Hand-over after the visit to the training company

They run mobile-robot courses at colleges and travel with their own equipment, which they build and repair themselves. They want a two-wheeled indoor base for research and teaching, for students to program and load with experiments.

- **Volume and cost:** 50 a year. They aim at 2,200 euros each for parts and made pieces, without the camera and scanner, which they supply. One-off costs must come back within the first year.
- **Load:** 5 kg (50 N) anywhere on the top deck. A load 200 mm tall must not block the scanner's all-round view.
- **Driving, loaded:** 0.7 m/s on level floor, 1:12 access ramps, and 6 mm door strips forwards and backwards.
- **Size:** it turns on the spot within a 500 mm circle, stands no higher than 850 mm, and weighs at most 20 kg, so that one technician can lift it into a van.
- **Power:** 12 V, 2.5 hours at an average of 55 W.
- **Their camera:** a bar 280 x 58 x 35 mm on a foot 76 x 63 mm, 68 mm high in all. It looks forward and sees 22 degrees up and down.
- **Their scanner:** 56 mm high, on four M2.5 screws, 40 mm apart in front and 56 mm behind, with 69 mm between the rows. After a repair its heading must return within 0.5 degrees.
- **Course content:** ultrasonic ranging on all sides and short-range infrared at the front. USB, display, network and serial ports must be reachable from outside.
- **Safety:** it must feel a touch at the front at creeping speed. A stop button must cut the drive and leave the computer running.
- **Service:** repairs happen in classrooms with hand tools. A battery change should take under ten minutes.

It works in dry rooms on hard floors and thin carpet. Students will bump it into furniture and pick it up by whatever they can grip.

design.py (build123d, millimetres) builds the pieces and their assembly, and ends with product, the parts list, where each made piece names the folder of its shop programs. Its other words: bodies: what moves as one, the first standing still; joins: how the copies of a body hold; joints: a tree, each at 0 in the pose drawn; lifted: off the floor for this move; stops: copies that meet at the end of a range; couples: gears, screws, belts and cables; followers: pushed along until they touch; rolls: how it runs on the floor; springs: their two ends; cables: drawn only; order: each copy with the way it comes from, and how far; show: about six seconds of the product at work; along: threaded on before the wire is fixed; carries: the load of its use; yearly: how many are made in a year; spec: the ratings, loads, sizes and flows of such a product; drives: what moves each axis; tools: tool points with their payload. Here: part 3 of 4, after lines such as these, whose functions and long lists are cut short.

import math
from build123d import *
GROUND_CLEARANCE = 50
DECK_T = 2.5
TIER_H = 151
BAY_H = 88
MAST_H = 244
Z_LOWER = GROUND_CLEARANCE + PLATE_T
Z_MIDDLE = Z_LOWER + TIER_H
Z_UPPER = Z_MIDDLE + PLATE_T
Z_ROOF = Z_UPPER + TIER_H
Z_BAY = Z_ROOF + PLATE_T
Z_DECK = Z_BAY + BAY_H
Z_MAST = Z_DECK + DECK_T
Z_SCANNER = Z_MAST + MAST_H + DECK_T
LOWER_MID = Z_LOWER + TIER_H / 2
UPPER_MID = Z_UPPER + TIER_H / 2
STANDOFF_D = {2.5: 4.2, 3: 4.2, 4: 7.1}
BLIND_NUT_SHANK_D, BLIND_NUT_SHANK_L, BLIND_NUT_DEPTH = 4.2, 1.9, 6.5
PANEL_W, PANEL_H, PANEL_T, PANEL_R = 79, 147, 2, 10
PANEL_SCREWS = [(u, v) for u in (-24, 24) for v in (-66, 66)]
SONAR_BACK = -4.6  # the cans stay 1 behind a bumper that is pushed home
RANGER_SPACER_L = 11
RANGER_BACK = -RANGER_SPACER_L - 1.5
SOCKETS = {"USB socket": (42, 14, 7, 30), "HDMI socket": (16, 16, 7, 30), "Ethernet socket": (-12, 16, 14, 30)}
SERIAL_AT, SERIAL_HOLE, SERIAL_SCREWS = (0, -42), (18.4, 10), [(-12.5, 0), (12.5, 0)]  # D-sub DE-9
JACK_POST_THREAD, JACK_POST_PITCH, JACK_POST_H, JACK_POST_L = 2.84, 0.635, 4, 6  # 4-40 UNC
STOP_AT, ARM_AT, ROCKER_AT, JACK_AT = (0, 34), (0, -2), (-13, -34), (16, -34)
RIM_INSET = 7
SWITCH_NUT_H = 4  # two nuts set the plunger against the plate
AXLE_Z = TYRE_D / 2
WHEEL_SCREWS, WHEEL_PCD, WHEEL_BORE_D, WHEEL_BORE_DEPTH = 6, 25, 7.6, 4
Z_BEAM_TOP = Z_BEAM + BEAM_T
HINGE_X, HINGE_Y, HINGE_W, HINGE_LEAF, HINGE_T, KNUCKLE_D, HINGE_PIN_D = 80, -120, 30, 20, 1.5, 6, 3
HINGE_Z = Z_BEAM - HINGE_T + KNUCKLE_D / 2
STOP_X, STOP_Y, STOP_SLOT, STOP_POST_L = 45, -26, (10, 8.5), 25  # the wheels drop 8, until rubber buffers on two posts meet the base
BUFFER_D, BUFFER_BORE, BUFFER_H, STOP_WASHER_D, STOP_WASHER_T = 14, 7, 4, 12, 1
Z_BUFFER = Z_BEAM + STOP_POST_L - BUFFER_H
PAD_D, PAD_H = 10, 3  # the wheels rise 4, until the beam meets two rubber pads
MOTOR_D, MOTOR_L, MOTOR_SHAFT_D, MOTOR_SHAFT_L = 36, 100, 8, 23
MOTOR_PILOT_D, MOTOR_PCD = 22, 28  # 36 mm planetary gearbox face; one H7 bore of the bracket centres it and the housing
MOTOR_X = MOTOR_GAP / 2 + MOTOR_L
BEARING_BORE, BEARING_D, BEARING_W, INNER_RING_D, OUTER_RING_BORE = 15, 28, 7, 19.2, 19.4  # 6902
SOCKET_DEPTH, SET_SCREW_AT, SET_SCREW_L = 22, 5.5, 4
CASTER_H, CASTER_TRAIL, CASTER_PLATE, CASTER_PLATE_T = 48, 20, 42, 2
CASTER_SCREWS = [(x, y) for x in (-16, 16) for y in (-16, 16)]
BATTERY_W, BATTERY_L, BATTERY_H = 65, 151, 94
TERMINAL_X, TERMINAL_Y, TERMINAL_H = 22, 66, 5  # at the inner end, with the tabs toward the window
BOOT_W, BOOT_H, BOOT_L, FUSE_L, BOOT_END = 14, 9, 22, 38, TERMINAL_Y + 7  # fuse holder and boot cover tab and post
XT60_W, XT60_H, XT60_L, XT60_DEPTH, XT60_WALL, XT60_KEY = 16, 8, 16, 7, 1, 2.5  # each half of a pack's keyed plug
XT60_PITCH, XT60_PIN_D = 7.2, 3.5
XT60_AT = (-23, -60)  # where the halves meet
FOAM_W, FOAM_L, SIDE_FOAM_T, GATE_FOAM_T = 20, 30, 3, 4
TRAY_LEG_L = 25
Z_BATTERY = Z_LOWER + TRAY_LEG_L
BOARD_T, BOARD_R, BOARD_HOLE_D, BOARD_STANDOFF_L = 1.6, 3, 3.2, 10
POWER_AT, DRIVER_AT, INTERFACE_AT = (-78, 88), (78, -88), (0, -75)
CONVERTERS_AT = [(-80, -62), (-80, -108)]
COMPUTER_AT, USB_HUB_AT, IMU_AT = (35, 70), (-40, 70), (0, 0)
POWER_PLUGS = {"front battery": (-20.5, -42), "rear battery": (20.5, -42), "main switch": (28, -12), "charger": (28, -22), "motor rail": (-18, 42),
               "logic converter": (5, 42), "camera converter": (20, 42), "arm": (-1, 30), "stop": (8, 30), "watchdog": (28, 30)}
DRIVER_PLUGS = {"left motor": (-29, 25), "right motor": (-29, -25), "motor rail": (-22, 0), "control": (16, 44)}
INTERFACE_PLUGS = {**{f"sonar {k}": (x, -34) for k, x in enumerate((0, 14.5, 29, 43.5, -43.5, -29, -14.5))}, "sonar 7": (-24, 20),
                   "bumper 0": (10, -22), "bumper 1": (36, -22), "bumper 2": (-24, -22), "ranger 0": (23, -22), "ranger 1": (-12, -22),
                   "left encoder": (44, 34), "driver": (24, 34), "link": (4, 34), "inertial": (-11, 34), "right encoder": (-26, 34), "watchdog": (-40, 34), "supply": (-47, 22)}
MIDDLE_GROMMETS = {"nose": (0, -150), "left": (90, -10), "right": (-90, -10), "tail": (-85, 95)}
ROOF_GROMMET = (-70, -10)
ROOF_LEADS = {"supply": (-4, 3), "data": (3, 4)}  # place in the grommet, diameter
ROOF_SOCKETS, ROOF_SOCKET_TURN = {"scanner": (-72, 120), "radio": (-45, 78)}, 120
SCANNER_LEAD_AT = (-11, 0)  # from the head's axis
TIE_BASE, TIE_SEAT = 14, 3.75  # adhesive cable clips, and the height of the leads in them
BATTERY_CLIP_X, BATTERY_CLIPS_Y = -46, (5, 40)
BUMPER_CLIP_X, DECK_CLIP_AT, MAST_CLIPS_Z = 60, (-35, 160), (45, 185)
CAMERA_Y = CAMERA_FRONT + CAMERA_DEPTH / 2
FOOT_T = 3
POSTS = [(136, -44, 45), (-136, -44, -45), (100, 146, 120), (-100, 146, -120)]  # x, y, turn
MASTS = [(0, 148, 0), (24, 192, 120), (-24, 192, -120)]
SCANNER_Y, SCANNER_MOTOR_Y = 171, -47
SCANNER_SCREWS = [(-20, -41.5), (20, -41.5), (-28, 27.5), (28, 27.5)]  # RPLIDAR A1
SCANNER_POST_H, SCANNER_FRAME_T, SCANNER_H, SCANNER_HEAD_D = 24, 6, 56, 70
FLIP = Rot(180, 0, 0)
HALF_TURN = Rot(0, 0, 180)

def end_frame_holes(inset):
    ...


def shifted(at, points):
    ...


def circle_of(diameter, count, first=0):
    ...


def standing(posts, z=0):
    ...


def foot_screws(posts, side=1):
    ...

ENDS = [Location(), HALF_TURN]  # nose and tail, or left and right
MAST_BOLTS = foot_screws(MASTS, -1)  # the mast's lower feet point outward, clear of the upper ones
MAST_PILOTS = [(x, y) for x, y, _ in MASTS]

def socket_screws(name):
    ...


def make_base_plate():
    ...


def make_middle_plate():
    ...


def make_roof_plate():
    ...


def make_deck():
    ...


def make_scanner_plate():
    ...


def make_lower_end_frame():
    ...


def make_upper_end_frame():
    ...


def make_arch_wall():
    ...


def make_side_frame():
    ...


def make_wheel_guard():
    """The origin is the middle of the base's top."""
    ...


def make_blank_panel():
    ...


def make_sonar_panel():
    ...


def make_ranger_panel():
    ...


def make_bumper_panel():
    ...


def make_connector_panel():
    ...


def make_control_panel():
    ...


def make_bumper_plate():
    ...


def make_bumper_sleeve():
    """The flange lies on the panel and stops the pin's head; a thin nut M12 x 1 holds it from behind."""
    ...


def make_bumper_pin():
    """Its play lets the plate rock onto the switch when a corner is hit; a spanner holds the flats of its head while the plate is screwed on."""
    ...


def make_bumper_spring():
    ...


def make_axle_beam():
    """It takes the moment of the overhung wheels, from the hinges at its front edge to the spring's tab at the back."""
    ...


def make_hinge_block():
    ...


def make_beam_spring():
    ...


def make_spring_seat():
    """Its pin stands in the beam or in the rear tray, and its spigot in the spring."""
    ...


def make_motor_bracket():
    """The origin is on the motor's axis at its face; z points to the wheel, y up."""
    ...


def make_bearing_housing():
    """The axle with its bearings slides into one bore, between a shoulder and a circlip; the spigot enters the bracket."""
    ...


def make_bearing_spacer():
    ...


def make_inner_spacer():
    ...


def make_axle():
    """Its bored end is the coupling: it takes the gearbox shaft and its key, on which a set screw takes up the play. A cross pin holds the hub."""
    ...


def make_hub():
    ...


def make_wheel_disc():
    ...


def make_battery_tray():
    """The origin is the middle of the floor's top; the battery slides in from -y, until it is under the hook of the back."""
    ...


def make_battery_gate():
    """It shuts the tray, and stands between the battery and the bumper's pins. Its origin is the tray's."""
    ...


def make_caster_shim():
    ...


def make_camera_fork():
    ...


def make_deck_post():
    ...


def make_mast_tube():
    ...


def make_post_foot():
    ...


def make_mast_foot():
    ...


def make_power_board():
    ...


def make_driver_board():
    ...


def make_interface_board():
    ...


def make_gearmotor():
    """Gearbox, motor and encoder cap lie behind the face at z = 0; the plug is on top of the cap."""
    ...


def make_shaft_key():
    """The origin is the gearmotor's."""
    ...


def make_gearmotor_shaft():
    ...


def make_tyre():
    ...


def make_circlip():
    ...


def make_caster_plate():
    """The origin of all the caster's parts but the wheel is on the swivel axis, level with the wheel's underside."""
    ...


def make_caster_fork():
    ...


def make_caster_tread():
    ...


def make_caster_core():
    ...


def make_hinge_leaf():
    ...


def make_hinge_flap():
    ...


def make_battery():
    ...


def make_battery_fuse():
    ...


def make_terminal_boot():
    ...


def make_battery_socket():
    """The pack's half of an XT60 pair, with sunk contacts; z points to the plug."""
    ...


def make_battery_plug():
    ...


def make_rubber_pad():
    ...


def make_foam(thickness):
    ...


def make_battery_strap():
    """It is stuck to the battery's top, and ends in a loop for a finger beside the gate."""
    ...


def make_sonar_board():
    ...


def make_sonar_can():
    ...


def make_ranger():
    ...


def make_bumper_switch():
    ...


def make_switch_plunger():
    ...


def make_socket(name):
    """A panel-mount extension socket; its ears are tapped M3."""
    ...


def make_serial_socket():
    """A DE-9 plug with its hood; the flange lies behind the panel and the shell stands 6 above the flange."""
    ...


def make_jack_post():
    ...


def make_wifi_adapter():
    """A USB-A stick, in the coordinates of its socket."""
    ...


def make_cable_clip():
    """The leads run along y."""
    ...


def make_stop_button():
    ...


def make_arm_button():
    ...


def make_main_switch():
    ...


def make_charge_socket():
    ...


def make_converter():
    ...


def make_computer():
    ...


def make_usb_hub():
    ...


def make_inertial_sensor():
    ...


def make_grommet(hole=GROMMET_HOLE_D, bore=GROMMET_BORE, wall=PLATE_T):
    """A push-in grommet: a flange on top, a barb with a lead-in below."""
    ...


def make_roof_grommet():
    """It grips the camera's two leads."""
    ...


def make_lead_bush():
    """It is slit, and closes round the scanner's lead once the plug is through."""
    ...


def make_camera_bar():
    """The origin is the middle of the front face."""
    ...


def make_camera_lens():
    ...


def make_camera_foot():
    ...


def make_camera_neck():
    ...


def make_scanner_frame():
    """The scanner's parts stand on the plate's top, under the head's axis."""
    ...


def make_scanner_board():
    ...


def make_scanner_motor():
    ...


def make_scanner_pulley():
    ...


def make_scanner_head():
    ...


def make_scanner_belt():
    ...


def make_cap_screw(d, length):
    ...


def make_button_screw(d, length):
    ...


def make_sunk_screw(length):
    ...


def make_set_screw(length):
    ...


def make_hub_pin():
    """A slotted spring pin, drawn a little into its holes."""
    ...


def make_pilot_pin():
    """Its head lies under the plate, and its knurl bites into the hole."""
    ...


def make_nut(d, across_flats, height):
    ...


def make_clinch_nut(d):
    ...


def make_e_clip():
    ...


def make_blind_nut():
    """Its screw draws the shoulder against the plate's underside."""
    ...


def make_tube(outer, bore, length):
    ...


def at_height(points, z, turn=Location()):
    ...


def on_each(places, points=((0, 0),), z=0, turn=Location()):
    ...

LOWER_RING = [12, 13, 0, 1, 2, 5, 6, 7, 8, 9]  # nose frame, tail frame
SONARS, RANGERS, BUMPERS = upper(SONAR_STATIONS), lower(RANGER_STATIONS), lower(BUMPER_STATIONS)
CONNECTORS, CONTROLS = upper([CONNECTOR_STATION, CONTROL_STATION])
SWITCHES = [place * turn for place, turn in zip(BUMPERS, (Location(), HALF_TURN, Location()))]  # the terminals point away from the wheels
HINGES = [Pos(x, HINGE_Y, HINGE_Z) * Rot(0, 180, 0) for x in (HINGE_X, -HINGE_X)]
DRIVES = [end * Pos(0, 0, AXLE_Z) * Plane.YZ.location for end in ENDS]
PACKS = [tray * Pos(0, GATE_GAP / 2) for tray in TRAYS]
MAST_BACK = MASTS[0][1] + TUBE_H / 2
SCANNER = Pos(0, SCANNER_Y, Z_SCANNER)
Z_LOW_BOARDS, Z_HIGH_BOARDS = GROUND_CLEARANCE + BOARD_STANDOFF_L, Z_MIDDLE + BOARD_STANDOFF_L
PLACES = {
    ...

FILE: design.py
    "Post foot": [place * Pos(0, 0, z) for place in standing(POSTS, Z_BAY) for z in (0, BAY_H - FOOT_T)] + standing(MASTS, Z_MAST + MAST_H - FOOT_T),
    "Mast foot": [place * HALF_TURN for place in standing(MASTS, Z_MAST)],
    "Post screw": at_height(foot_screws(POSTS), Z_ROOF, FLIP),
    "Deck screw": at_height(foot_screws(POSTS), Z_MAST),
    "Mast pin": at_height(MAST_PILOTS, Z_DECK) + at_height(MAST_PILOTS, Z_SCANNER, FLIP),
    "Mast nut": at_height(MAST_BOLTS, Z_DECK),
    "Mast screw": at_height(MAST_BOLTS, Z_MAST + FOOT_T),
    "Mast top screw": at_height(foot_screws(MASTS), Z_SCANNER),
    "Lead bush": at_height([ROOF_SOCKETS["scanner"]], Z_DECK) + on_each([SCANNER], [SCANNER_LEAD_AT], -DECK_T),
    "Scanner frame": [SCANNER],
    "Scanner board": [SCANNER],
    "Scanner post": on_each([SCANNER], SCANNER_SCREWS),
    "Scanner motor": [SCANNER * Pos(0, SCANNER_MOTOR_Y)],
    "Scanner pulley": [SCANNER * Pos(0, SCANNER_MOTOR_Y)],
    "Scanner head": [SCANNER],
    "Scanner belt": [SCANNER],
    "Scanner screw": on_each([SCANNER], SCANNER_SCREWS, SCANNER_POST_H + SCANNER_FRAME_T - 2.5),
}


def placed(name, piece):
    return [place * piece for place in PLACES[name]]


if __name__ == "__main__":
    clinch_m4, cap_m4x8, cap_m3x8, button_m3x6 = make_clinch_nut(4), make_cap_screw(4, 8), make_cap_screw(3, 8), make_button_screw(3, 6)
    assembly = Compound(children=[
        *placed("Base plate", make_base_plate()),  # Base plate
        *placed("Middle plate", make_middle_plate()),  # Middle plate
        *placed("Roof plate", make_roof_plate()),  # Roof plate
        *placed("Deck", make_deck()),  # Deck
        *placed("Scanner plate", make_scanner_plate()),  # Scanner plate
        *placed("Lower end frame", make_lower_end_frame()),  # Lower end frame
        *placed("Upper end frame", make_upper_end_frame()),  # Upper end frame
        *placed("Arch wall", make_arch_wall()),  # Arch wall
        *placed("Side frame", make_side_frame()),  # Side frame
        *placed("Base nut", make_blind_nut()),  # Base nut
        *placed("Base screw", cap_m3x8),  # Base screw
        *placed("Pilot pin", make_pilot_pin()),  # Pilot pin
        *placed("Wheel guard", make_wheel_guard()),  # Wheel guard
        *placed("Guard nut", clinch_m4),  # Guard nut
        *placed("Guard screw", make_button_screw(4, 6)),  # Guard screw
        *placed("Middle nut", clinch_m4),  # Middle nut
        *placed("Middle screw", cap_m4x8),  # Middle screw
        *placed("Roof nut", clinch_m4),  # Roof nut
        *placed("Roof screw", make_cap_screw(4, 6)),  # Roof screw
        *placed("Lower panel nut", clinch_m4),  # Lower panel nut
        *placed("Upper panel nut", clinch_m4),  # Upper panel nut
        *placed("Panel screw", make_cap_screw(4, 6)),  # Panel screw
        *placed("Blank panel", make_blank_panel()),  # Blank panel
        *placed("Sonar panel", make_sonar_panel()),  # Sonar panel
        *placed("Sonar board", make_sonar_board()),  # Sonar board
        *placed("Sonar can", make_sonar_can()),  # Sonar can
        *placed("Sonar screw", make_cap_screw(2.5, 10)),  # Sonar screw
        *placed("Sonar nut", make_nut(2.5, 5, 2)),  # Sonar nut
        *placed("Ranger panel", make_ranger_panel()),  # Ranger panel
        *placed("Ranger", make_ranger()),  # Ranger
        *placed("Ranger spacer", make_tube(6, 3.2, RANGER_SPACER_L)),  # Ranger spacer
        *placed("Ranger screw", make_cap_screw(3, 20)),  # Ranger screw
        *placed("Ranger nut", make_nut(3, 5.5, 2.4)),  # Ranger nut
        *placed("Bumper panel", make_bumper_panel()),  # Bumper panel
        *placed("Bumper sleeve", make_bumper_sleeve()),  # Bumper sleeve
        *placed("Sleeve nut", make_nut(12, 18, 6)),  # Sleeve nut
        *placed("Bumper pin", make_bumper_pin()),  # Bumper pin
        *placed("Pin clip", make_e_clip()),  # Pin clip
        *placed("Bumper spring", make_bumper_spring()),  # Bumper spring
        *placed("Bumper plate", make_bumper_plate()),  # Bumper plate
        *placed("Bumper screw", make_sunk_screw(8)),  # Bumper screw
        *placed("Bumper switch", make_bumper_switch()),  # Bumper switch
        *placed("Switch plunger", make_switch_plunger()),  # Switch plunger
        *placed("Switch nut", make_nut(8, 13, SWITCH_NUT_H)),  # Switch nut
        *placed("Connector panel", make_connector_panel()),  # Connector panel
        *placed("USB socket", make_socket("USB socket")),  # USB socket
        *placed("HDMI socket", make_socket("HDMI socket")),  # HDMI socket
        *placed("Ethernet socket", make_socket("Ethernet socket")),  # Ethernet socket
        *placed("Serial socket", make_serial_socket()),  # Serial socket
        *placed("Jack post", make_jack_post()),  # Jack post
        *placed("Wi-Fi adapter", make_wifi_adapter()),  # Wi-Fi adapter
        *placed("Socket screw", cap_m3x8),  # Socket screw
        *placed("Control panel", make_control_panel()),  # Control panel
        *placed("Stop button", make_stop_button()),  # Stop button
        *placed("Stop button nut", make_nut(22, 27, 5)),  # Stop button nut
        *placed("Arm button", make_arm_button()),  # Arm button
        *placed("Arm button nut", make_nut(12, 18, 6)),  # Arm button nut
        *placed("Main switch", make_main_switch()),  # Main switch
        *placed("Charge socket", make_charge_socket()),  # Charge socket
        *placed("Charge socket nut", make_nut(8, 13, 4)),  # Charge socket nut
        *placed("Axle beam", make_axle_beam()),  # Axle beam
        *placed("Beam pin", make_pilot_pin()),  # Beam pin
        *placed("Motor bracket", make_motor_bracket()),  # Motor bracket
        *placed("Bracket nut", make_clinch_nut(5)),  # Bracket nut
        *placed("Bracket screw", make_button_screw(5, 12)),  # Bracket screw
        *placed("Gearmotor", make_gearmotor()),  # Gearmotor
        *placed("Gearmotor shaft", make_gearmotor_shaft()),  # Gearmotor shaft
        *placed("Shaft key", make_shaft_key()),  # Shaft key
        *placed("Motor screw", cap_m3x8),  # Motor screw
        *placed("Bearing housing", make_bearing_housing()),  # Bearing housing
        *placed("Housing screw", make_cap_screw(4, 12)),  # Housing screw
        *placed("Bearing outer ring", make_tube(BEARING_D, OUTER_RING_BORE, BEARING_W)),  # Bearing outer ring
        *placed("Bearing inner ring", make_tube(INNER_RING_D, BEARING_BORE, BEARING_W)),  # Bearing inner ring
        *placed("Bearing spacer", make_bearing_spacer()),  # Bearing spacer
        *placed("Inner spacer", make_inner_spacer()),  # Inner spacer
        *placed("Circlip", make_circlip()),  # Circlip
        *placed("Axle", make_axle()),  # Axle
        *placed("Axle set screw", make_set_screw(SET_SCREW_L)),  # Axle set screw
        *placed("Hub", make_hub()),  # Hub
        *placed("Hub pin", make_hub_pin()),  # Hub pin
        *placed("Wheel disc", make_wheel_disc()),  # Wheel disc
        *placed("Tyre", make_tyre()),  # Tyre
        *placed("Wheel screw", make_cap_screw(4, 10)),  # Wheel screw
        *placed("Caster plate", make_caster_plate()),  # Caster plate
        *placed("Caster fork", make_caster_fork()),  # Caster fork
        *placed("Caster core", make_caster_core()),  # Caster core
        *placed("Caster tread", make_caster_tread()),  # Caster tread
        *placed("Caster shim", make_caster_shim()),  # Caster shim
        *placed("Caster screw", make_button_screw(4, 8)),  # Caster screw
        *placed("Caster nut", clinch_m4),  # Caster nut
        *placed("Hinge leaf", make_hinge_leaf()),  # Hinge leaf
        *placed("Hinge flap", make_hinge_flap()),  # Hinge flap
        *placed("Hinge nut", clinch_m4),  # Hinge nut
        *placed("Hinge screw", make_button_screw(4, 10)),  # Hinge screw
        *placed("Hinge block", make_hinge_block()),  # Hinge block
        *placed("Block nut", clinch_m4),  # Block nut
        *placed("Block screw", make_button_screw(4, 20)),  # Block screw
        *placed("Beam spring", make_beam_spring()),  # Beam spring
        *placed("Spring seat", make_spring_seat()),  # Spring seat
        *placed("Stop post", make_tube(STANDOFF_D[4], 4, STOP_POST_L)),  # Stop post
        *placed("Stop buffer", make_tube(BUFFER_D, BUFFER_BORE, BUFFER_H)),  # Stop buffer
        *placed("Stop washer", make_tube(STOP_WASHER_D, 4.3, STOP_WASHER_T)),  # Stop washer
        *placed("Stop screw", make_button_screw(4, 8)),  # Stop screw
        *placed("Bump pad", make_rubber_pad()),  # Bump pad
        *placed("Battery tray", make_battery_tray()),  # Battery tray
        *placed("Tray leg", make_tube(STANDOFF_D[4], 4, TRAY_LEG_L)),  # Tray leg
        *placed("Tray screw", make_button_screw(4, 8)),  # Tray screw
        *placed("Side foam", make_foam(SIDE_FOAM_T)),  # Side foam
        *placed("Battery", make_battery()),  # Battery
        *placed("Battery strap", make_battery_strap()),  # Battery strap
        *placed("Battery fuse", make_battery_fuse()),  # Battery fuse
        *placed("Terminal boot", make_terminal_boot()),  # Terminal boot
        *placed("Battery socket", make_battery_socket()),  # Battery socket
        *placed("Battery plug", make_battery_plug()),  # Battery plug
        *placed("Battery gate", make_battery_gate()),  # Battery gate
        *placed("Gate pad", make_rubber_pad()),  # Gate pad
        *placed("Gate foam", make_foam(GATE_FOAM_T)),  # Gate foam
        *placed("Gate nut", clinch_m4),  # Gate nut
        *placed("Gate screw", make_button_screw(4, 8)),  # Gate screw
        *placed("Power board", make_power_board()),  # Power board
        *placed("Driver board", make_driver_board()),  # Driver board
        *placed("Logic converter", make_converter()),  # Logic converter
        *placed("Camera converter", make_converter()),  # Camera converter
        *placed("Low standoff", make_tube(STANDOFF_D[3], 3, BOARD_STANDOFF_L)),  # Low standoff
        *placed("Low board screw", cap_m3x8),  # Low board screw
        *placed("Interface board", make_interface_board()),  # Interface board
        *placed("USB hub", make_usb_hub()),  # USB hub
        *placed("Computer", make_computer()),  # Computer
        *placed("Inertial sensor", make_inertial_sensor()),  # Inertial sensor
        *placed("High standoff", make_tube(STANDOFF_D[3], 3, BOARD_STANDOFF_L)),  # High standoff
        *placed("High board screw", cap_m3x8),  # High board screw
        *placed("Computer standoff", make_tube(STANDOFF_D[2.5], 2.5, BOARD_STANDOFF_L)),  # Computer standoff
        *placed("Computer screw", make_cap_screw(2.5, 10)),  # Computer screw
        *placed("Middle grommet", make_grommet()),  # Middle grommet
        *placed("Roof grommet", make_roof_grommet()),  # Roof grommet
        *placed("Cable clip", make_cable_clip()),  # Cable clip
        *placed("Camera fork", make_camera_fork()),  # Camera fork
        *placed("Fork nut", clinch_m4),  # Fork nut
        *placed("Fork screw", cap_m4x8),  # Fork screw
        *placed("Camera bar", make_camera_bar()),  # Camera bar
        *placed("Camera lens", make_camera_lens()),  # Camera lens
        *placed("Camera foot", make_camera_foot()),  # Camera foot
        *placed("Camera neck", make_camera_neck()),  # Camera neck
        *placed("Deck post", make_deck_post()),  # Deck post
        *placed("Mast tube", make_mast_tube()),  # Mast tube
        *placed("Post foot", make_post_foot()),  # Post foot
        *placed("Mast foot", make_mast_foot()),  # Mast foot
        *placed("Post screw", button_m3x6),  # Post screw
        *placed("Deck screw", button_m3x6),  # Deck screw
        *placed("Mast pin", make_pilot_pin()),  # Mast pin
        *placed("Mast nut", make_blind_nut()),  # Mast nut
        *placed("Mast screw", make_cap_screw(3, 10)),  # Mast screw
        *placed("Mast top screw", button_m3x6),  # Mast top screw
        *placed("Lead bush", make_lead_bush()),  # Lead bush
        *placed("Scanner frame", make_scanner_frame()),  # Scanner frame
        *placed("Scanner board", make_scanner_board()),  # Scanner board
        *placed("Scanner post", make_tube(5.5, 2.7, SCANNER_POST_H)),  # Scanner post
        *placed("Scanner motor", make_scanner_motor()),  # Scanner motor
        *placed("Scanner pulley", make_scanner_pulley()),  # Scanner pulley
        *placed("Scanner head", make_scanner_head()),  # Scanner head
        *placed("Scanner belt", make_scanner_belt()),  # Scanner belt
        *placed("Scanner screw", make_cap_screw(2.5, 30)),  # Scanner screw
    ])


# ---------------------------------------------------------------- names of copies

def copies(name, index=0, size=None):
    """All copies of a piece, or the index-th run of size copies."""
    names = [f"{name}-{k + 1}" for k in range(len(PLACES[name]))]
    return names if size is None else names[index * size:(index + 1) * size]


def one(name, index=0):
    return copies(name)[index]


def point(place, *local):
    return [round(value, 3) for value in (place * Pos(*local)).position]


def axis_of(place, way=1):
    return [round(way * value, 6) for value in place.z_axis.direction]


# ---------------------------------------------------------------- loom

BEND_DIAMETERS = 3.3
SEAT_R, LAYER = 5.5, 3.5  # of the leads in a grommet, and between leads that cross
Z_LOW_TOP, Z_HIGH_TOP = Z_LOW_BOARDS + BOARD_T, Z_HIGH_BOARDS + BOARD_T
Z_UNDER, Z_OVER = Z_MIDDLE - 13, Z_UPPER + 48  # runs below and above the middle plate


def lead(d, colour, *corners, start_on="chassis"):
    """A cable along straight runs, with a round bend at each corner."""
    corners = [Vector(*corner) for corner in corners]
    ways = [(b - a).normalized() for a, b in zip(corners, corners[1:])]
    through = [(corners[0], ways[0])]
    for corner, before, after in zip(corners[1:], ways, ways[1:]):
        reach = BEND_DIAMETERS * d * math.tan(math.radians(before.get_angle(after) / 2))
        through += [(corner - before * reach, before), (corner + after * reach, after)]
    through.append((corners[-1], ways[-1]))
    return {"d": d, "finish": f"{colour} rubber",
            "through": [["chassis" if k else start_on, [round(v, 2) for v in at], [round(v, 4) for v in way]] for k, (at, way) in enumerate(through)]}


def down_to(xy, z, from_z):
    return [(*xy, from_z), (*xy, z)]


def up_from(xy, z, to_z):
    return [(*xy, z), (*xy, to_z)]


def power(name, aside=0):
    return shifted((POWER_AT[0] + aside, POWER_AT[1]), [POWER_PLUGS[name]])[0]


def driver(name):
    return shifted(DRIVER_AT, [DRIVER_PLUGS[name]])[0]


def interface(name, aside=0):
    return shifted((INTERFACE_AT[0] + aside, INTERFACE_AT[1]), [INTERFACE_PLUGS[name]])[0]


def grommet(name, seat, aside=0):
    """One of five places in a grommet of the middle plate; aside moves it round the bore."""
    return shifted(MIDDLE_GROMMETS[name], circle_of(2 * SEAT_R, 5, math.degrees(aside / SEAT_R)))[seat]


def through_roof(name):
    return ROOF_GROMMET[0] + ROOF_LEADS[name][0], ROOF_GROMMET[1]


def up_to_interface(way, seat, name, aside=0):
    z = Z_OVER + LAYER * (seat - 2)
    return up_from(grommet(way, seat, aside), Z_UNDER, z) + down_to(interface(name, aside), Z_HIGH_TOP, z)


def control_leads(d, colours, at, spread, back, seat, name):
    """The cores from a part of the control panel to its plug on the power board."""
    sides = (-1, 1) if len(colours) == 2 else (-1, 0, 1)
    return [lead(d, colour, *[point(CONTROLS, at[0] - side * spread, at[1], z) for z in (back, back - 10)],
                 *down_to(grommet("tail", seat, side * d * (len(sides) - 1) / 2), Z_UNDER, UPPER_MID + at[1] - 10),
                 *down_to(power(name, side * 0.8 * d * len(sides[1:])), Z_LOW_TOP, Z_LOW_TOP + 45))
            for side, colour in zip(sides, colours)]


def pack_leads(pack):
    """From the fuse and the minus tab along the battery's top to its socket."""
    z, back = BATTERY_H + XT60_H / 2, XT60_AT[1] + XT60_L - XT60_DEPTH
    return [lead(2.5, colour, point(pack, side * TERMINAL_X, BOOT_END - length, z), point(pack, side * TERMINAL_X, 20, z),
                 *[point(pack, XT60_AT[0] + side * XT60_PITCH / 2, y, z) for y in (-20, back)])
            for side, colour, length in ((-1, "red", FUSE_L), (1, "black", BOOT_L))]


def battery_leads(pack, name, turn):
    """From the plug back along the battery's side and through two clips. turn: 1 where the board's plug lies as the pack does, -1 where it is turned round."""
    z, clipped, back = BATTERY_H + XT60_H / 2, Z_CLIPPED - Z_BATTERY, XT60_AT[1] - XT60_L
    leads = []
    for side, colour in ((-1, "red"), (1, "black")):
        near, far, bend = XT60_AT[0] + side * XT60_PITCH / 2, BATTERY_CLIP_X - side * 1.5, back - 12 - side * 1.5
        leads.append(lead(2.5, colour, point(pack, near, back, z), point(pack, near, bend, z), point(pack, far, bend, z), point(pack, far, BATTERY_CLIPS_Y[0] - 40, z),
                          point(pack, far, BATTERY_CLIPS_Y[0] - 14, clipped), point(pack, far, BATTERY_CLIPS_Y[1] + 20 - 4 * side * turn, clipped),
                          *down_to(power(name, 2 * side * turn), Z_LOW_TOP, Z_UNDER - side * turn * LAYER)))
    return leads


def bumper_leads(k, seat, side):
    """Both cores of a bumper's switch; side: where its clip is, 0 for none."""
    place, up, back, riser = SWITCHES[k], (-1 if side > 0 else 1), -SWITCH_NUT_H - 9, (28 if side else 38)
    return [lead(1.5, "blue", point(place, 13, up * v, back), point(place, riser - v, up * v, back), point(place, riser - v, up * (Z_UNDER - LOWER_MID + v), back),
                 *[(side * (BUMPER_CLIP_X + x), MIDDLE_GROMMETS["nose"][1] + v, Z_CLIPPED) for x in (14, -14) if side], *up_to_interface("nose", seat, f"bumper {k}", v)) for v in (-1, 1)]


def socket_back(name, index=0):
    return [point(PLACES[name][index], 0, 0, z) for z in (-24, -46)]


def on_computer(x, y, z):
    return (COMPUTER_AT[0] + x, COMPUTER_AT[1] + y, Z_HIGH_TOP + z)


def on_hub(x, y, z):
    return (USB_HUB_AT[0] + x, USB_HUB_AT[1] + y, Z_HIGH_BOARDS + z)


def from_converter(index, x, to_z):
    return up_from((CONVERTERS_AT[index][0] + x, CONVERTERS_AT[index][1]), Z_LOW_BOARDS + 19, to_z)


Z_MOTOR_PLUG, MOTOR_PLUG_X = AXLE_Z + MOTOR_D / 2 + 3, MOTOR_X - MOTOR_L + 5.5
Z_CLIPPED = Z_MIDDLE - TIE_SEAT
SCANNER_LEAD = shifted((0, SCANNER_Y), [SCANNER_LEAD_AT])[0]
HANK = [(-4 - 1.15 * k, -42 + 14 * (-1, -1, 1, 1)[k % 4], Z_BAY + 16.5 + 14 * (-1, 1, 1, -1)[k % 4]) for k in range(20)]  # the camera lead's slack

# Rails
#   Battery, 12 V, 11 A at most: two packs, each a block with a 10 A fuse on its plus terminal, covered terminals and a keyed XT60 socket.
#     On the power board a MOSFET for each pack conducts only while that pack has the right polarity and the robot is switched on.
#   Charge, 14.6 V, 2 A from a lead-acid charger: through a resettable fuse, a switch that opens over 15 V, and a diode to each pack, so that the socket's pin is dead.
#     The socket's third lead tells that a plug is in.
#   Switched, 12 V: through two soft-starting MOSFETs of the power board. The main switch carries only their control current,
#     and a comparator turns them off under 10.5 V; the buzzer warns from 11 V. A 5 A fuse feeds both converters and the stop chain.
#   Motor, 12 V, 8.6 A at the drivers' limit: through a 10 A fuse, and on the driver board through a 10 A relay.
#   Armed, 12 V, 0.1 A: through the stop button and a self-holding relay, which the arm button pulls in; the watchdog or a plug in the charge socket lets it go.
#     Without it the driver board's relay cuts the bridges off, and a clamp makes them short the motors. The controller reads it, and then clears its commands.
#   Logic, 5 V, 5 A: logic converter to the interface board, the computer and the USB hub.
#   Camera, 12 V, 1.1 A: camera converter to the depth camera.
# Loads and inputs
#   Gearmotors, 2.25 A rated: one 6 A MOSFET bridge each on the driver board, by a twin 1 mm2 lead. It limits at 4.3 A, falls back to 2.4 A after 3 s,
#     and tells the controller so. They have no holding brakes.
#   Encoders, sonars, rangers, bumper switches, inertial sensor: one plug and lead each on the interface board.
#   Camera data, and the two roof sockets for the scanner and the Wi-Fi adapter: USB hub. Panel sockets: extension leads to the computer.
# On the interface board the supply, the computer's link and the watchdog have JST PH plugs of 2, 3 and 4 pins, which fit no sensor's XH socket
# Leads end in keyed plugs
# The leads of motors and encoders bend with the beam
# Leads to panels are 100 longer than drawn, so that these come out before they are unplugged
# The serial socket's lead holds a USB adapter, and the camera's two leads are one as far as its splitter
CABLES = [
    *pack_leads(PACKS[0]), *pack_leads(PACKS[1]),
    *battery_leads(PACKS[0], "front battery", 1),
    *battery_leads(PACKS[1], "rear battery", -1),
    *control_leads(1.5, ("red", "red"), ROCKER_AT, 3.5, PANEL_T - 17, 2, "main switch"),
    *control_leads(1.6, ("red", "black", "white"), JACK_AT, 2, PANEL_T - 13, 4, "charger"),
    *control_leads(1.5, ("yellow", "yellow"), ARM_AT, 2.5, PANEL_T - 20, 1, "arm"),
    *control_leads(1.5, ("yellow", "yellow"), STOP_AT, 5, PANEL_T - 32, 3, "stop"),
    lead(3, "yellow", *up_from(power("watchdog"), Z_LOW_TOP, Z_LOW_TOP + 60), *up_to_interface("tail", 0, "watchdog")),
    lead(4.5, "red", *up_from(power("motor rail"), Z_LOW_TOP, Z_MOTOR_PLUG + 30), (-70, 15, Z_MOTOR_PLUG + 30), (driver("motor rail")[0], 15, Z_MOTOR_PLUG + 30),
         *down_to(driver("motor rail"), Z_LOW_TOP, Z_MOTOR_PLUG + 30)),
    *[lead(4, "red", *up_from((side * MOTOR_PLUG_X, -4), Z_MOTOR_PLUG + 3, z), (driver(name)[0], -14, z), *down_to(driver(name), Z_LOW_TOP, z), start_on="axle beam")
      for side, name, z in ((1, "left motor", Z_MOTOR_PLUG + 22), (-1, "right motor", Z_MOTOR_PLUG + 42))],
    *[lead(3, "grey", *up_from((side * MOTOR_PLUG_X, 4), Z_MOTOR_PLUG + 3, Z_UNDER - 30), *up_to_interface(way, 1, f"{way} encoder"), start_on="axle beam")
      for side, way in ((1, "left"), (-1, "right"))],
    lead(4, "grey", *up_from(driver("control"), Z_LOW_TOP, Z_UNDER - 40), *up_to_interface("left", 3, "driver")),
    *[lead(3, "red", *up_from(power(name), Z_LOW_TOP, z), *reversed(from_converter(index, x, z)))
      for index, name, x, z in ((0, "logic converter", 16, Z_MOTOR_PLUG + 12), (1, "camera converter", 6, Z_MOTOR_PLUG + 20))],
    lead(3, "orange", *from_converter(0, -8, Z_UNDER - 50), *up_to_interface("right", 4, "supply")),
    lead(3, "orange", *from_converter(0, -13, Z_UNDER - 50), *up_from(grommet("right", 0), Z_UNDER, Z_OVER + 10), on_computer(55, -60, 30), on_computer(55, -32, 2), on_computer(29, -32, 2)),
    lead(3, "orange", *from_converter(0, -18, Z_UNDER - 50), *up_from(grommet("right", 2), Z_UNDER, Z_OVER - 10), on_hub(-45, -25, 9), on_hub(-15, -25, 9)),
    lead(3, "orange", *from_converter(1, -16, Z_UNDER - 50), *up_from(grommet("right", 3), Z_UNDER, Z_OVER + 20), *up_from(through_roof("supply"), Z_ROOF - 30, Z_BAY + 16),
         (-20, CAMERA_Y + 58, Z_BAY + 7), (-10, CAMERA_Y + 44, Z_BAY + 7), (-10, CAMERA_Y + 30, Z_BAY + 7)),
    lead(4, "black", (8, CAMERA_Y + 30, Z_BAY + 7), (8, CAMERA_Y + 50, Z_BAY + 7), (57, -70, Z_BAY + 4), (61, -25, Z_BAY + 18), (24, -8, Z_BAY + 4), (-2, -8, Z_BAY + 2.5), *HANK,
         (-30, -80, Z_BAY + 4), (-62, -66, Z_BAY + 30), *down_to(through_roof("data"), Z_ROOF - 30, Z_BAY + 26), on_hub(0, -27, 55), on_hub(0, -27, 16)),
    *[lead(4, "black", *socket_back("USB socket", k), on_hub(0, y, 45), on_hub(0, y, 16)) for k, y in ((1, 27), (2, 9))],
    lead(3, "black", *up_from(ROOF_SOCKETS["scanner"], Z_BAY - 2, Z_MAST + 18), *[(DECK_CLIP_AT[0] + x, DECK_CLIP_AT[1], Z_MAST + TIE_SEAT) for x in (-16, 16)],
         *up_from((0, MAST_BACK + TIE_SEAT), Z_MAST + 18, Z_MAST + MAST_CLIPS_Z[1] + 14), *up_from(SCANNER_LEAD, Z_SCANNER - 18, Z_SCANNER + 11), (SCANNER_LEAD[0], SCANNER_LEAD[1] - 16.5, Z_SCANNER + 11)),
    *bumper_leads(0, 4, 0), *bumper_leads(1, 0, 1), *bumper_leads(2, 2, -1),
    *[lead(3, "white", point(place, 0, -9.5, RANGER_BACK), point(place, 0, -9.5, -35), point(place, 0, Z_UNDER - LOWER_MID, -35), *up_to_interface("nose", seat, f"ranger {k}"))
      for k, (place, seat) in enumerate(zip(RANGERS, (1, 3)))],
    *[lead(3, "grey", point(place, 8, 0, SONAR_BACK - 7), point(place, 8, 0, -35), *down_to(interface(f"sonar {k}"), Z_HIGH_TOP, UPPER_MID - 4 * (k % 7))) for k, place in enumerate(SONARS)],
    lead(3, "green", *up_from((IMU_AT[0], IMU_AT[1] - 7), Z_HIGH_TOP + 7, Z_OVER - 8), *down_to(interface("inertial"), Z_HIGH_TOP, Z_OVER - 8)),
    lead(3, "green", on_computer(-24.5, -25, 8.5), on_computer(-24.5, -25, 32), *down_to(interface("link"), Z_HIGH_TOP, Z_OVER)),
    lead(4, "black", on_computer(-19, 44.5, 5), on_computer(-19, 66, 5), on_hub(0, 66, 12), on_hub(0, 40, 12)),
    lead(4, "black", *socket_back("USB socket"), on_computer(-19, 66, 55), on_computer(-19, 66, 12), on_computer(-19, 44.5, 12)),
    lead(4, "blue", *socket_back("Ethernet socket"), on_computer(18, 66, 45), on_computer(18, 66, 7), on_computer(18, 44.5, 7)),
    lead(4, "black", *socket_back("HDMI socket"), on_computer(60, -10.5, 3), on_computer(29.5, -10.5, 3)),
    lead(3, "grey", *socket_back("Serial socket"), on_computer(-1, 66, 12), on_computer(-1, 44.5, 12)),
]


# ---------------------------------------------------------------- order of assembly

UP, DOWN = [0, 0, 1], [0, 0, -1]


def put(names, way=1, travel=30):
    """Steps that bring copies in along their own z axes, one step for each direction."""
    steps = {}
    for name in names:
        piece, number = name.rsplit("-", 1)
        steps.setdefault(tuple(axis_of(PLACES[piece][int(number) - 1], way)), []).append(name)
    return [{"put": some, "from": list(direction), "travel": travel} for direction, some in steps.items()]


def bring(names, direction, travel):
    return [{"put": names, "from": direction, "travel": travel}]


def group(name, steps, direction, travel):
    return [{"group": name, "steps": steps}, *bring([f"@{name}"], direction, travel)]


def start(*names):
    return [{"put": list(names)}]


def drive_steps(k):
    """Each bearing is pressed onto the axle by its inner ring; the set then slides into the housing."""
    out, inward = axis_of(DRIVES[k]), axis_of(DRIVES[k], -1)
    near, far = ([one("Bearing outer ring", 2 * k + j), one("Bearing inner ring", 2 * k + j)] for j in (0, 1))
    axle = start(one("Axle", k)) + put(near, travel=50) + put([one("Inner spacer", k), one("Bearing spacer", k)], travel=40) + put(far, travel=40)
    bearings = start(one("Bearing housing", k)) + group(f"axle {k + 1}", axle, out, 40) + put([one("Circlip", k)])
    return group(f"drive {k + 1}", start(one("Motor bracket", k)) + put(copies("Bracket nut", k, 4), travel=10)
                 + bring([one("Gearmotor", k), one("Gearmotor shaft", k), one("Shaft key", k)], inward, 80) + put(copies("Motor screw", k, 4))
                 + group(f"bearings {k + 1}", bearings, out, 30) + put(copies("Housing screw", k, 4), travel=15) + put([one("Axle set screw", k)])
                 + put([one("Hub", k)]) + put([one("Hub pin", k)], travel=40), UP, 80)


def wheel_steps(k):
    return group(f"wheel {k + 1}", start(one("Wheel disc", k)) + put([one("Tyre", k)]), axis_of(DRIVES[k]), 40) + put(copies("Wheel screw", k, WHEEL_SCREWS))


def ring_steps(name, sheets):
    """The nuts are pressed into the open sheets; these are then welded in a jig, which holds them by their flange holes."""
    ways = [[0, -1, 0], [0, 1, 0], [1, 0, 0], [-1, 0, 0]]
    return group(name, [step for sheet, way in zip(sheets, ways) for step in group(f"{sheet.lower()} with nuts", start(sheet) + put(FRAME_NUTS[sheet], travel=10), way, 40)], UP, TIER_H)

def caster_steps(k):
    # The fitter swivels the fork clear of each screw and drives it straight in
    return (put([one("Caster shim", k)], -1) + bring([one(f"Caster {part}", k) for part in ("plate", "fork", "core", "tread")], DOWN, 20)
            + [{"put": [screw], "path": [[0, 0, -8.2], [x, y, 0], [0, 0, -CASTER_H]]} for screw, (x, y) in zip(copies("Caster screw", k, 4), CASTER_SCREWS)])


def beam_steps():
    """The beam comes up with its spring and blocks, and is screwed to the base; it is held against the spring while the stops go on."""
    hinges = [step for k in range(len(HINGES)) for step in bring([one("Hinge leaf", k), one("Hinge flap", k)], DOWN, 10)]
    beam = (start("Axle beam-1") + put(unit("Stop post", "Beam pin"), -1) + put(copies("Hinge nut"), travel=10) + hinges
            + put(copies("Hinge screw")) + put(copies("Hinge block"), travel=10) + put(["Spring seat-1"], travel=10) + put(copies("Beam spring")) + put(["Spring seat-2"], -1, 10))
    return (group("beam", beam, DOWN, 40) + put(copies("Block screw"))
            + put(copies("Stop buffer"), travel=10) + put(copies("Stop washer"), travel=10) + put(copies("Stop screw"), travel=15))


def tray_steps(k):
    return group(f"tray {k + 1}", start(one("Battery tray", k)) + put(copies("Tray leg", k, 4), -1, 40) + put(copies("Gate nut", k, 2), travel=10)
                 + put(copies("Side foam", k, 2), travel=10), UP, 60)


def battery_steps(k):
    """The pack is wired and its terminals are covered on the bench. Pack, gate and plug go in through the end window."""
    def path(*moves):
        return [point(ENDS[k], *move) for move in moves]

    out = point(ENDS[k], 0, -1, 0)
    pack = (start(one("Battery", k)) + bring([one("Battery fuse", k), one("Terminal boot", k)], out, 20)
            + bring([one("Battery socket", k), one("Battery strap", k)], UP, 25))
    gate = start(one("Battery gate", k)) + put([one("Gate pad", k)], -1, 10) + put([one("Gate foam", k)], travel=10)
    return [*group(f"battery {k + 1}", pack, out, 190), {"group": f"gate {k + 1}", "steps": gate}, {"put": [f"@gate {k + 1}"], "path": path((0, -2, 3), (0, -50, 0))},
            *put(copies("Gate screw", k, 2), travel=45), *put([one("Battery plug", k)], travel=50)]


def post_steps(tubes):
    return [step for tube in tubes for step in group(f"welded {tube.lower()}", start(tube) + bring(FEET[tube][:1], DOWN, 10) + bring(FEET[tube][1:], UP, 10), UP, 20)]


def sonar_steps(k):
    return group(f"sonar {k + 1}", start(one("Sonar panel", k)) + put([one("Sonar board", k), *copies("Sonar can", k, 2)], -1)
                 + put(copies("Sonar screw", k, 2)) + put(copies("Sonar nut", k, 2)), axis_of(SONARS[k]), 30)


def ranger_steps(k):
    return group(f"ranger {k + 1}", start(one("Ranger panel", k)) + put(copies("Ranger screw", k, 2)) + put(copies("Ranger spacer", k, 2)) + put([one("Ranger", k)], -1)
                 + put(copies("Ranger nut", k, 2)), axis_of(RANGERS[k]), 30)


def bumper_steps(k):
    """The pins go in with silicone grease, and the switch is set until its plunger just meets the plate."""
    switch = start(one("Bumper switch", k), one("Switch plunger", k)) + put([one("Switch nut", len(BUMPERS) + k)], -1)
    return group(f"bumper {k + 1}", start(one("Bumper panel", k)) + put(copies("Bumper sleeve", k, 2)) + put(copies("Sleeve nut", k, 2))
                 + group(f"switch {k + 1}", switch, axis_of(BUMPERS[k], -1), 30) + put([one("Switch nut", k)])
                 + put(copies("Bumper spring", k, 2)) + put(copies("Bumper pin", k, 2), travel=40)
                 + bring(copies("Pin clip", k, 2), axis_of(BUMPERS[k] * Rot(0, -90, 0)), 12), axis_of(BUMPERS[k]), 40)


def unit(*names):
    return [copy for name in names for copy in copies(name)]


def shares(guests, hosts):
    """Shares the guests out evenly among the hosts."""
    return [(guest, hosts[k * len(hosts) // len(guests)]) for k, guest in enumerate(guests)]


END_SCREWS = 2 * len(end_frame_holes(RIM_INSET))
END_PANEL_SCREWS = len(LOWER_RING) * len(PANEL_SCREWS)
NUT_SEATS = (shares(copies("Lower panel nut"), copies("Lower end frame"))
             + shares(copies("Upper panel nut")[:END_PANEL_SCREWS], copies("Upper end frame")) + shares(copies("Upper panel nut")[END_PANEL_SCREWS:], copies("Side frame"))
             + shares(copies("Middle nut")[:END_SCREWS], copies("Lower end frame")) + shares(copies("Middle nut")[END_SCREWS:], copies("Arch wall"))
             + shares(copies("Roof nut")[:END_SCREWS], copies("Upper end frame")) + shares(copies("Roof nut")[END_SCREWS:], copies("Side frame")))
FRAME_NUTS = {sheet: [nut for nut, seat in NUT_SEATS if seat == sheet] for _, sheet in NUT_SEATS}
FEET = {**{tube: copies("Post foot", k, 2) for k, tube in enumerate(copies("Deck post"))},
        **{tube: [one("Mast foot", k), one("Post foot", 2 * len(POSTS) + k)] for k, tube in enumerate(copies("Mast tube"))}}
PANEL_SOCKET_SCREWS = 2 * len(SOCKETS)
CAMERA_PARTS = unit("Camera bar", "Camera lens", "Camera foot", "Camera neck")
SCANNER_PARTS = unit("Scanner frame", "Scanner board", "Scanner post", "Scanner motor", "Scanner pulley", "Scanner head", "Scanner belt")
ORDER = [
    *start("Base plate-1"),
    *put(unit("Base nut", "Low standoff", "Pilot pin"), -1), *put(unit("Caster nut", "Guard nut", "Block nut"), travel=10), *put(copies("Bump pad"), -1, 10),
    *caster_steps(0), *caster_steps(1), *tray_steps(0), *tray_steps(1), *put(copies("Tray screw")), *beam_steps(),
    *drive_steps(0), *drive_steps(1), *put(copies("Bracket screw")), *put(copies("Wheel guard"), travel=80), *put(copies("Guard screw")),
    *put(unit("Power board", "Driver board", "Logic converter", "Camera converter"), travel=60), *put(copies("Low board screw")),
    *ring_steps("lower ring", unit("Lower end frame", "Arch wall")), *put(copies("Base screw")), *wheel_steps(0), *wheel_steps(1),
    *group("middle floor", start("Middle plate-1") + put(unit("High standoff", "Computer standoff"), -1) + put(copies("Middle grommet") + copies("Cable clip")[:-3], travel=10)
           + put(unit("Interface board", "USB hub", "Computer", "Inertial sensor")) + put(unit("High board screw", "Computer screw")), UP, 30),
    *ring_steps("upper ring", unit("Upper end frame", "Side frame")), *put(copies("Middle screw")),
    *group("roof", start("Roof plate-1") + put(copies("Fork nut"), travel=10) + put(copies("Roof grommet"), travel=10) + put(copies("Camera fork")) + put(copies("Fork screw"))
           + post_steps(copies("Deck post")) + put(copies("Post screw")) + put(copies("USB socket")[1:], -1) + put(copies("Socket screw")[PANEL_SOCKET_SCREWS:]), UP, 30),
    *put(copies("Roof screw")), *bring(CAMERA_PARTS, UP, 100), *put(copies("Wi-Fi adapter"), travel=15),
    *group("deck", start("Deck-1") + put(copies("Mast nut") + copies("Mast pin", 0, len(MASTS)), -1) + post_steps(copies("Mast tube")) + put(copies("Mast screw"))
           + group("pinned scanner plate", start("Scanner plate-1") + put(copies("Mast pin", 1, len(MASTS)), -1), UP, 30) + put(copies("Mast top screw"))
           + put(copies("Lead bush") + copies("Cable clip")[-3:], travel=10) + bring(SCANNER_PARTS, UP, 30) + put(copies("Scanner screw"), travel=40), UP, 30),
    *put(copies("Deck screw")), *battery_steps(0), *battery_steps(1),
    *[step for k in range(len(SONARS)) for step in sonar_steps(k)],
    *[step for k in range(len(RANGERS)) for step in ranger_steps(k)],
    *[step for k in range(len(BUMPERS)) for step in bumper_steps(k)],
    *group("connectors", start("Connector panel-1") + put([one(name) for name in (*SOCKETS, "Serial socket")], -1)
           + put(copies("Socket screw")[:PANEL_SOCKET_SCREWS] + copies("Jack post")), axis_of(CONNECTORS), 40),
    *group("controls", start("Control panel-1") + put(unit("Stop button", "Arm button", "Main switch", "Charge socket"), travel=40)
           + put(unit("Stop button nut", "Arm button nut", "Charge socket nut"), travel=40), axis_of(CONTROLS), 40),
    *put(copies("Blank panel")), *put(copies("Panel screw")),
    *put(copies("Bumper plate")), *put(copies("Bumper screw")),
]


# ---------------------------------------------------------------- product

ORANGE, BLACK = "#e4661b paint", "#161616 paint"
STEEL, SHEET_ALUMINIUM, BAR_ALUMINIUM = "steel DC01", "aluminium 5052-H32", "aluminium 6061-T6"


def made(material, finish, *names):
    return {name: {"folder": name.lower().replace(" ", "_"), "material": material, "finish": finish} for name in names}


def standard(size, *names, finish="zinc steel"):
    return {name: {"bought": size, "finish": finish} for name in names}


def bought(title, material, finish, grams, **more):
    return {"bought": title, "material": material, "finish": finish, "grams": grams, **more}


def thread(d, pitch, points, z_from, z_to, male=False):
    return [{"male": male, "d": d, "pitch": pitch, "from": [x, y, z_from], "to": [x, y, z_to]} for x, y in points]


def joined(guests, hosts, how):
    return [[guest, host, how] for guest, host in shares(guests, hosts)]


def beam_angle(y, z, to_z):
    """The beam's angle when its point y, z has risen or dropped to to_z."""
    reach, rise = y - HINGE_Y, z - HINGE_Z
    return round(math.degrees(math.asin((to_z - HINGE_Z) / math.hypot(reach, rise)) - math.atan2(rise, reach)), 2)


def wheel_body(k):
    return ([one(name, k) for name in ("Gearmotor shaft", "Shaft key", "Axle", "Axle set screw", "Inner spacer", "Hub", "Hub pin", "Wheel disc", "Tyre")]
            + copies("Bearing inner ring", k, 2) + copies("Wheel screw", k, WHEEL_SCREWS))


CENTRE = [(0, 0)]
GEARMOTOR = "geared DC motor 12 V, 71:1, 112 rpm, 1.5 N m at 2.25 A, 6 A stall, with keyed shaft and Hall encoder"
BUTT_HINGE = "steel butt hinge 30 x 40 x 1.5"
CASTER = "swivel castor 35 mm, polyurethane, ball race, 20 kg"
SCANNER_UNIT = "RPLIDAR A1 laser scanner 5 V 2 W, with belt drive and motor"
CAMERA_UNIT = "Kinect depth camera 12 V 12 W"
SONAR = "ultrasonic ranger module 5 V 15 mA"
MICROSWITCH = "plunger microswitch, M8 bush, 0.3 mm pretravel, 4 mm overtravel"
STOP_BUTTON = "emergency stop button 22 mm, latching, normally closed, 3 A"
SIDES, CASTER_NAMES, BUMPER_NAMES = ["left wheel", "right wheel"], ["front", "rear"], ["nose bumper", "left bumper", "right bumper"]
BEAM_RANGE = [beam_angle(STOP_Y + BUFFER_D / 2, Z_BUFFER, Z_LOWER), beam_angle(PAD_D / 2, Z_BEAM_TOP, GROUND_CLEARANCE - PAD_H)]

product = {
    "name": "Research mobile robot",
    "yearly": 50,
    "pieces": {
        **made(STEEL, ORANGE, "Base plate"),
        **made(SHEET_ALUMINIUM, ORANGE, "Middle plate", "Roof plate", "Deck", "Scanner plate", "Blank panel", "Sonar panel", "Ranger panel", "Bumper panel",
               "Connector panel", "Control panel", "Bumper plate", "Camera fork"),
        **made(STEEL, BLACK, "Lower end frame", "Upper end frame", "Arch wall", "Side frame"),
        **made("mild steel S235", BLACK, "Deck post", "Mast tube", "Post foot", "Mast foot", "Motor bracket"),
        **made(BAR_ALUMINIUM, "aluminium", "Bearing housing", "Bearing spacer", "Hub"),
        **made("free-cutting steel 11SMnPb30", "steel", "Axle"),
        **made("acetal (POM)", "#dfe2dc plastic", "Wheel disc", "Bumper sleeve"),
        **made("stainless steel 303", "stainless steel", "Bumper pin"),
        **made("stainless steel 304", "stainless steel", "Bumper spring"),
        **made(SHEET_ALUMINIUM, "aluminium", "Battery tray", "Caster shim"),
        **made("FR4", "green plastic", "Power board", "Driver board", "Interface board"),
        **made("spring steel", "blackened steel", "Beam spring"),
        **made(STEEL, BLACK, "Battery gate"),
        **made(SHEET_ALUMINIUM, BLACK, "Wheel guard", "Axle beam"),
        **made(BAR_ALUMINIUM, "aluminium", "Inner spacer", "Hinge block"),
        **made("acetal (POM)", "#dfe2dc plastic", "Spring seat"),

        **standard("ISO4762 M2.5x10", "Sonar screw", "Computer screw"),
        **standard("ISO4762 M2.5x30", "Scanner screw"),
        **standard("ISO4762 M3x8", "Base screw", "Socket screw", "Motor screw", "Low board screw", "High board screw"),
        **standard("ISO4762 M3x10", "Mast screw"),
        **standard("ISO4762 M3x20", "Ranger screw"),
        **standard("ISO4762 M4x6", "Roof screw", "Panel screw"),
        **standard("ISO4762 M4x8", "Middle screw", "Fork screw"),
        **standard("ISO4762 M4x10", "Wheel screw"),
        **standard("ISO4762 M4x12", "Housing screw"),
        **standard("ISO7380 M3x6", "Post screw", "Deck screw", "Mast top screw"),
        **standard("ISO7380 M4x6", "Guard screw"),
        **standard("ISO7380 M4x8", "Tray screw", "Caster screw", "Gate screw", "Stop screw"),
        **standard("ISO7380 M4x10", "Hinge screw"),
        **standard("ISO7380 M4x20", "Block screw"),
        **standard("ISO7380 M5x12", "Bracket screw"),
        **standard("ISO10642 M3x8", "Bumper screw", finish="blackened steel"),
        **standard("ISO4026 M4x4", "Axle set screw"),
        **standard("ISO4032 M2.5", "Sonar nut"),
        **standard("ISO4032 M3", "Ranger nut"),
        **standard("ISO4035 M8x1", "Switch nut", "Charge socket nut"),
        **standard("ISO4035 M12x1", "Sleeve nut", "Arm button nut"),
        **standard("DIN6799 4", "Pin clip", finish="blackened steel"),
        **standard("CLINCH M4", "Caster nut", "Middle nut", "Roof nut", "Lower panel nut", "Upper panel nut", "Fork nut", "Hinge nut", "Block nut", "Guard nut", "Gate nut"),
        **standard("CLINCH M5", "Bracket nut"),
        **standard("STANDOFF M2.5x10", "Computer standoff"),
        **standard("STANDOFF M3x10", "Low standoff", "High standoff"),
        **standard("STANDOFF M4x25", "Stop post", "Tray leg"),
        **standard("FOOT 10x3", "Gate pad", "Bump pad", finish="black rubber"),
        **standard("BEARING 6902", "Bearing outer ring", "Bearing inner ring", finish="steel"),
        **standard("SWITCH rocker", "Main switch", finish="black plastic"),
        **standard("JACK 5.5x2.1", "Charge socket", finish="black plastic"),
        **{name: bought("blind self-clinching nut M3, knurled shank, 5.4 x 8", "steel", ORANGE, 1.2, threads=thread(3, 0.5, CENTRE, BLIND_NUT_SHANK_L, -BLIND_NUT_DEPTH))
           for name in ("Base nut", "Mast nut")},
        "Circlip": bought("internal circlip DIN 472 28", "spring steel", "blackened steel", 1.8, flexible=True),
        **{name: bought("self-clinching pilot pin 4 x 10, with head and knurled shank", "stainless steel", "stainless steel", 1) for name in ("Pilot pin", "Beam pin", "Mast pin")},
        "Hub pin": bought("slotted spring pin ISO 8752 4 x 32", "spring steel", "blackened steel", 2),
        "Stop buffer": bought("rubber washer 7 x 14 x 4", "rubber NBR", "black rubber", 0.6),
        "Stop washer": bought("large washer ISO 7093 4", "steel", "zinc steel", 0.8),
        "Hinge leaf": bought(BUTT_HINGE, "steel", "zinc steel", 10),
        "Hinge flap": bought(BUTT_HINGE, "steel", "zinc steel", 8),
        "Cable clip": bought("self-adhesive cable clip 14 x 14", "PA6", "black plastic", 0.5),
        "Ranger spacer": bought("nylon spacer 6 x 3.2 x 11", "PA6", "white plastic", 0.2),
        "Middle grommet": bought("rubber grommet for a 20 mm hole", "rubber", "black rubber", 1.0),
        "Roof grommet": bought("slit rubber grommet for a 20 mm hole and two leads", "rubber", "black rubber", 1.8),
        "Lead bush": bought("slit rubber grommet for a 14 mm hole and a 3 mm lead", "rubber", "black rubber", 1),
        "Gearmotor": bought(GEARMOTOR, "steel", "zinc steel", 317, threads=thread(3, 0.5, circle_of(MOTOR_PCD, 4), 0, -7)),
        "Gearmotor shaft": bought(GEARMOTOR, "steel", "steel", 12.5),
        "Shaft key": bought(GEARMOTOR, "steel", "steel", 0.5),
        "Tyre": bought("solid rubber tyre 165 x 25 for a 130 rim", "rubber NR", "black rubber", 215),
        "Caster plate": bought(CASTER, "steel", "zinc steel", 40),
        "Caster fork": bought(CASTER, "steel", "zinc steel", 38),
        "Caster core": bought(CASTER, "aluminium", "aluminium", 16),
        "Caster tread": bought(CASTER, "TPU", "#b98a1e plastic", 6),
        "Battery": bought("sealed lead-acid battery 12 V 9 Ah", "ABS", "dark grey plastic", 2650),
        **{name: bought(f"self-adhesive EPDM foam pad {FOAM_W} x {FOAM_L} x {thickness}", "foam", "black rubber", grams)
           for name, thickness, grams in (("Side foam", SIDE_FOAM_T, 0.3), ("Gate foam", GATE_FOAM_T, 0.4))},
        "Battery strap": bought("self-adhesive pull tab, webbing 15 mm with a finger loop", "webbing", "black fabric", 2, flexible=True),
        "Battery fuse": bought("in-line holder with a 10 A mini blade fuse and a hooded Faston 250 receptacle", "PA6", "red plastic", 6),
        "Terminal boot": bought("hooded Faston 250 receptacle", "PA6", "black plastic", 3),
        "Battery socket": bought("XT60 connector, female", "PA6", "yellow plastic", 3),
        "Battery plug": bought("XT60 connector, male", "PA6", "yellow plastic", 3),
        "Wi-Fi adapter": bought("USB Wi-Fi adapter 5 V 1 W", "ABS", "black plastic", 5),
        "Logic converter": bought("DC-DC converter 12 V to 5 V, 5 A", "aluminium", "aluminium", 50),
        "Camera converter": bought("DC-DC buck-boost converter 12 V, 2 A", "aluminium", "aluminium", 50),
        "Computer": bought("Raspberry Pi 2 computer 5 V 4 W", "FR4", "green plastic", 45),
        "USB hub": bought("powered USB hub, 4 ports, 5 V", "ABS", "black plastic", 40),
        "Inertial sensor": bought("inertial sensor module, 9 axes, 5 V", "FR4", "blue plastic", 3),
        "Sonar board": bought(SONAR, "FR4", "blue plastic", 6),
        "Sonar can": bought(SONAR, "aluminium", "aluminium", 2),
        "Ranger": bought("Sharp GP2Y0A21 infrared ranger 5 V 30 mA", "ABS", "black plastic", 3.6),
        "Bumper switch": bought(MICROSWITCH, "PA6", "black plastic", 10, threads=thread(8, 1, CENTRE, -SWITCH_NUT_H, PANEL_T + SWITCH_NUT_H, True)),
        "Switch plunger": bought(MICROSWITCH, "steel", "steel", 1.5),
        **{name: bought(f"panel-mount {name} with extension lead", "PVC", "black plastic", 15, threads=thread(3, 0.5, socket_screws(name), 0, -7)) for name in SOCKETS},
        "Serial socket": bought("panel-mount D-sub DE-9 with extension lead", "PVC", "black plastic", 15, threads=thread(JACK_POST_THREAD, JACK_POST_PITCH, SERIAL_SCREWS, 0, -7)),
        "Jack post": bought("D-sub jack post 4-40 UNC", "brass", "nickel", 0.7, threads=thread(JACK_POST_THREAD, JACK_POST_PITCH, CENTRE, 0, -JACK_POST_L, True)),
        "Stop button": bought(STOP_BUTTON, "PA6", "red plastic", 28, threads=thread(22, 1, CENTRE, 0, -14, True)),
        "Stop button nut": bought("panel nut M22 x 1", "PA6", "black plastic", 2, threads=thread(22, 1, CENTRE, 0, 5)),
        "Arm button": bought("momentary push button 12 mm, 2 A", "PA6", "green plastic", 6, threads=thread(12, 1, CENTRE, 0, -12, True)),
        "Camera bar": bought(CAMERA_UNIT, "ABS", "#101214 plastic", 390),
        "Camera lens": bought(CAMERA_UNIT, "glass", "#33414a plastic", 2),
        "Camera foot": bought(CAMERA_UNIT, "ABS", "#101214 plastic", 140),
        "Camera neck": bought(CAMERA_UNIT, "steel", "chrome", 4.8),
        "Scanner frame": bought(SCANNER_UNIT, "ABS", "black plastic", 55),
        "Scanner board": bought(SCANNER_UNIT, "FR4", "dark grey plastic", 18),
        "Scanner post": bought(SCANNER_UNIT, "PA6", "white plastic", 0.5),
        "Scanner motor": bought(SCANNER_UNIT, "steel", "zinc steel", 42),
        "Scanner pulley": bought(SCANNER_UNIT, "acetal", "black plastic", 1),
        "Scanner head": bought(SCANNER_UNIT, "ABS", "#1c2026 plastic", 55),
        "Scanner belt": bought(SCANNER_UNIT, "rubber", "black rubber", 0.5),
    },
    "bodies": {
        "chassis": ["Base plate-1"],
        **{side: wheel_body(k) for k, side in enumerate(SIDES)},
        "axle beam": unit("Axle beam", "Hinge flap", "Hinge nut", "Hinge screw", "Stop post", "Stop buffer", "Stop washer", "Stop screw", "Beam pin",
                          "Motor bracket", "Bracket nut", "Bracket screw", "Gearmotor", "Motor screw", "Bearing housing", "Housing screw",
                          "Bearing outer ring", "Bearing spacer", "Circlip") + ["Spring seat-1"],
        **{f"{end} swivel": [one("Caster fork", k)] for k, end in enumerate(CASTER_NAMES)},
        **{f"{end} caster wheel": [one("Caster core", k), one("Caster tread", k)] for k, end in enumerate(CASTER_NAMES)},
        **{name: [one("Bumper plate", k), *copies("Bumper pin", k, 2), *copies("Pin clip", k, 2), *copies("Bumper screw", k, 2)] for k, name in enumerate(BUMPER_NAMES)},
        **{f"{name} switch": [one("Switch plunger", k)] for k, name in enumerate(BUMPER_NAMES)},
        "scanner head": ["Scanner head-1"],
        "scanner pulley": ["Scanner pulley-1"],
    },
    "joins": [
        # Set screws, and the screws and nuts of drives, wheels, casters, bumpers, sensors and posts, are locked with medium threadlocker
        # The frames' corners and the posts' feet are TIG welded; the corners' seams run the whole height, and are dressed smooth before the coat
        *[[side, end, "weld"] for side in copies("Arch wall") for end in copies("Lower end frame")],
        *[[side, end, "weld"] for side in copies("Side frame") for end in copies("Upper end frame")],
        *[[foot, tube, "weld"] for tube, feet in FEET.items() for foot in feet],
        # Nuts, pins and standoffs are self-clinching: the sheet flows into their grooves, the frames' nuts and the blind nuts before the coat
        *[[nut, sheet, "press"] for nut, sheet in NUT_SEATS],
        *joined(unit("Base nut", "Low standoff", "Pilot pin", "Guard nut", "Caster nut", "Block nut"), ["Base plate-1"], "press"),
        *joined(unit("Hinge nut", "Stop post", "Beam pin"), ["Axle beam-1"], "press"),
        *joined(unit("High standoff", "Computer standoff"), ["Middle plate-1"], "press"),
        *joined(copies("Mast nut"), ["Deck-1"], "press"),
        *joined(copies("Mast pin"), unit("Deck", "Scanner plate"), "press"),
        *joined(copies("Fork nut"), ["Roof plate-1"], "press"),
        *joined(copies("Bracket nut"), copies("Motor bracket"), "press"),
        *joined(copies("Tray leg"), copies("Battery tray"), "press"),
        *joined(copies("Gate nut"), copies("Battery tray"), "press"),
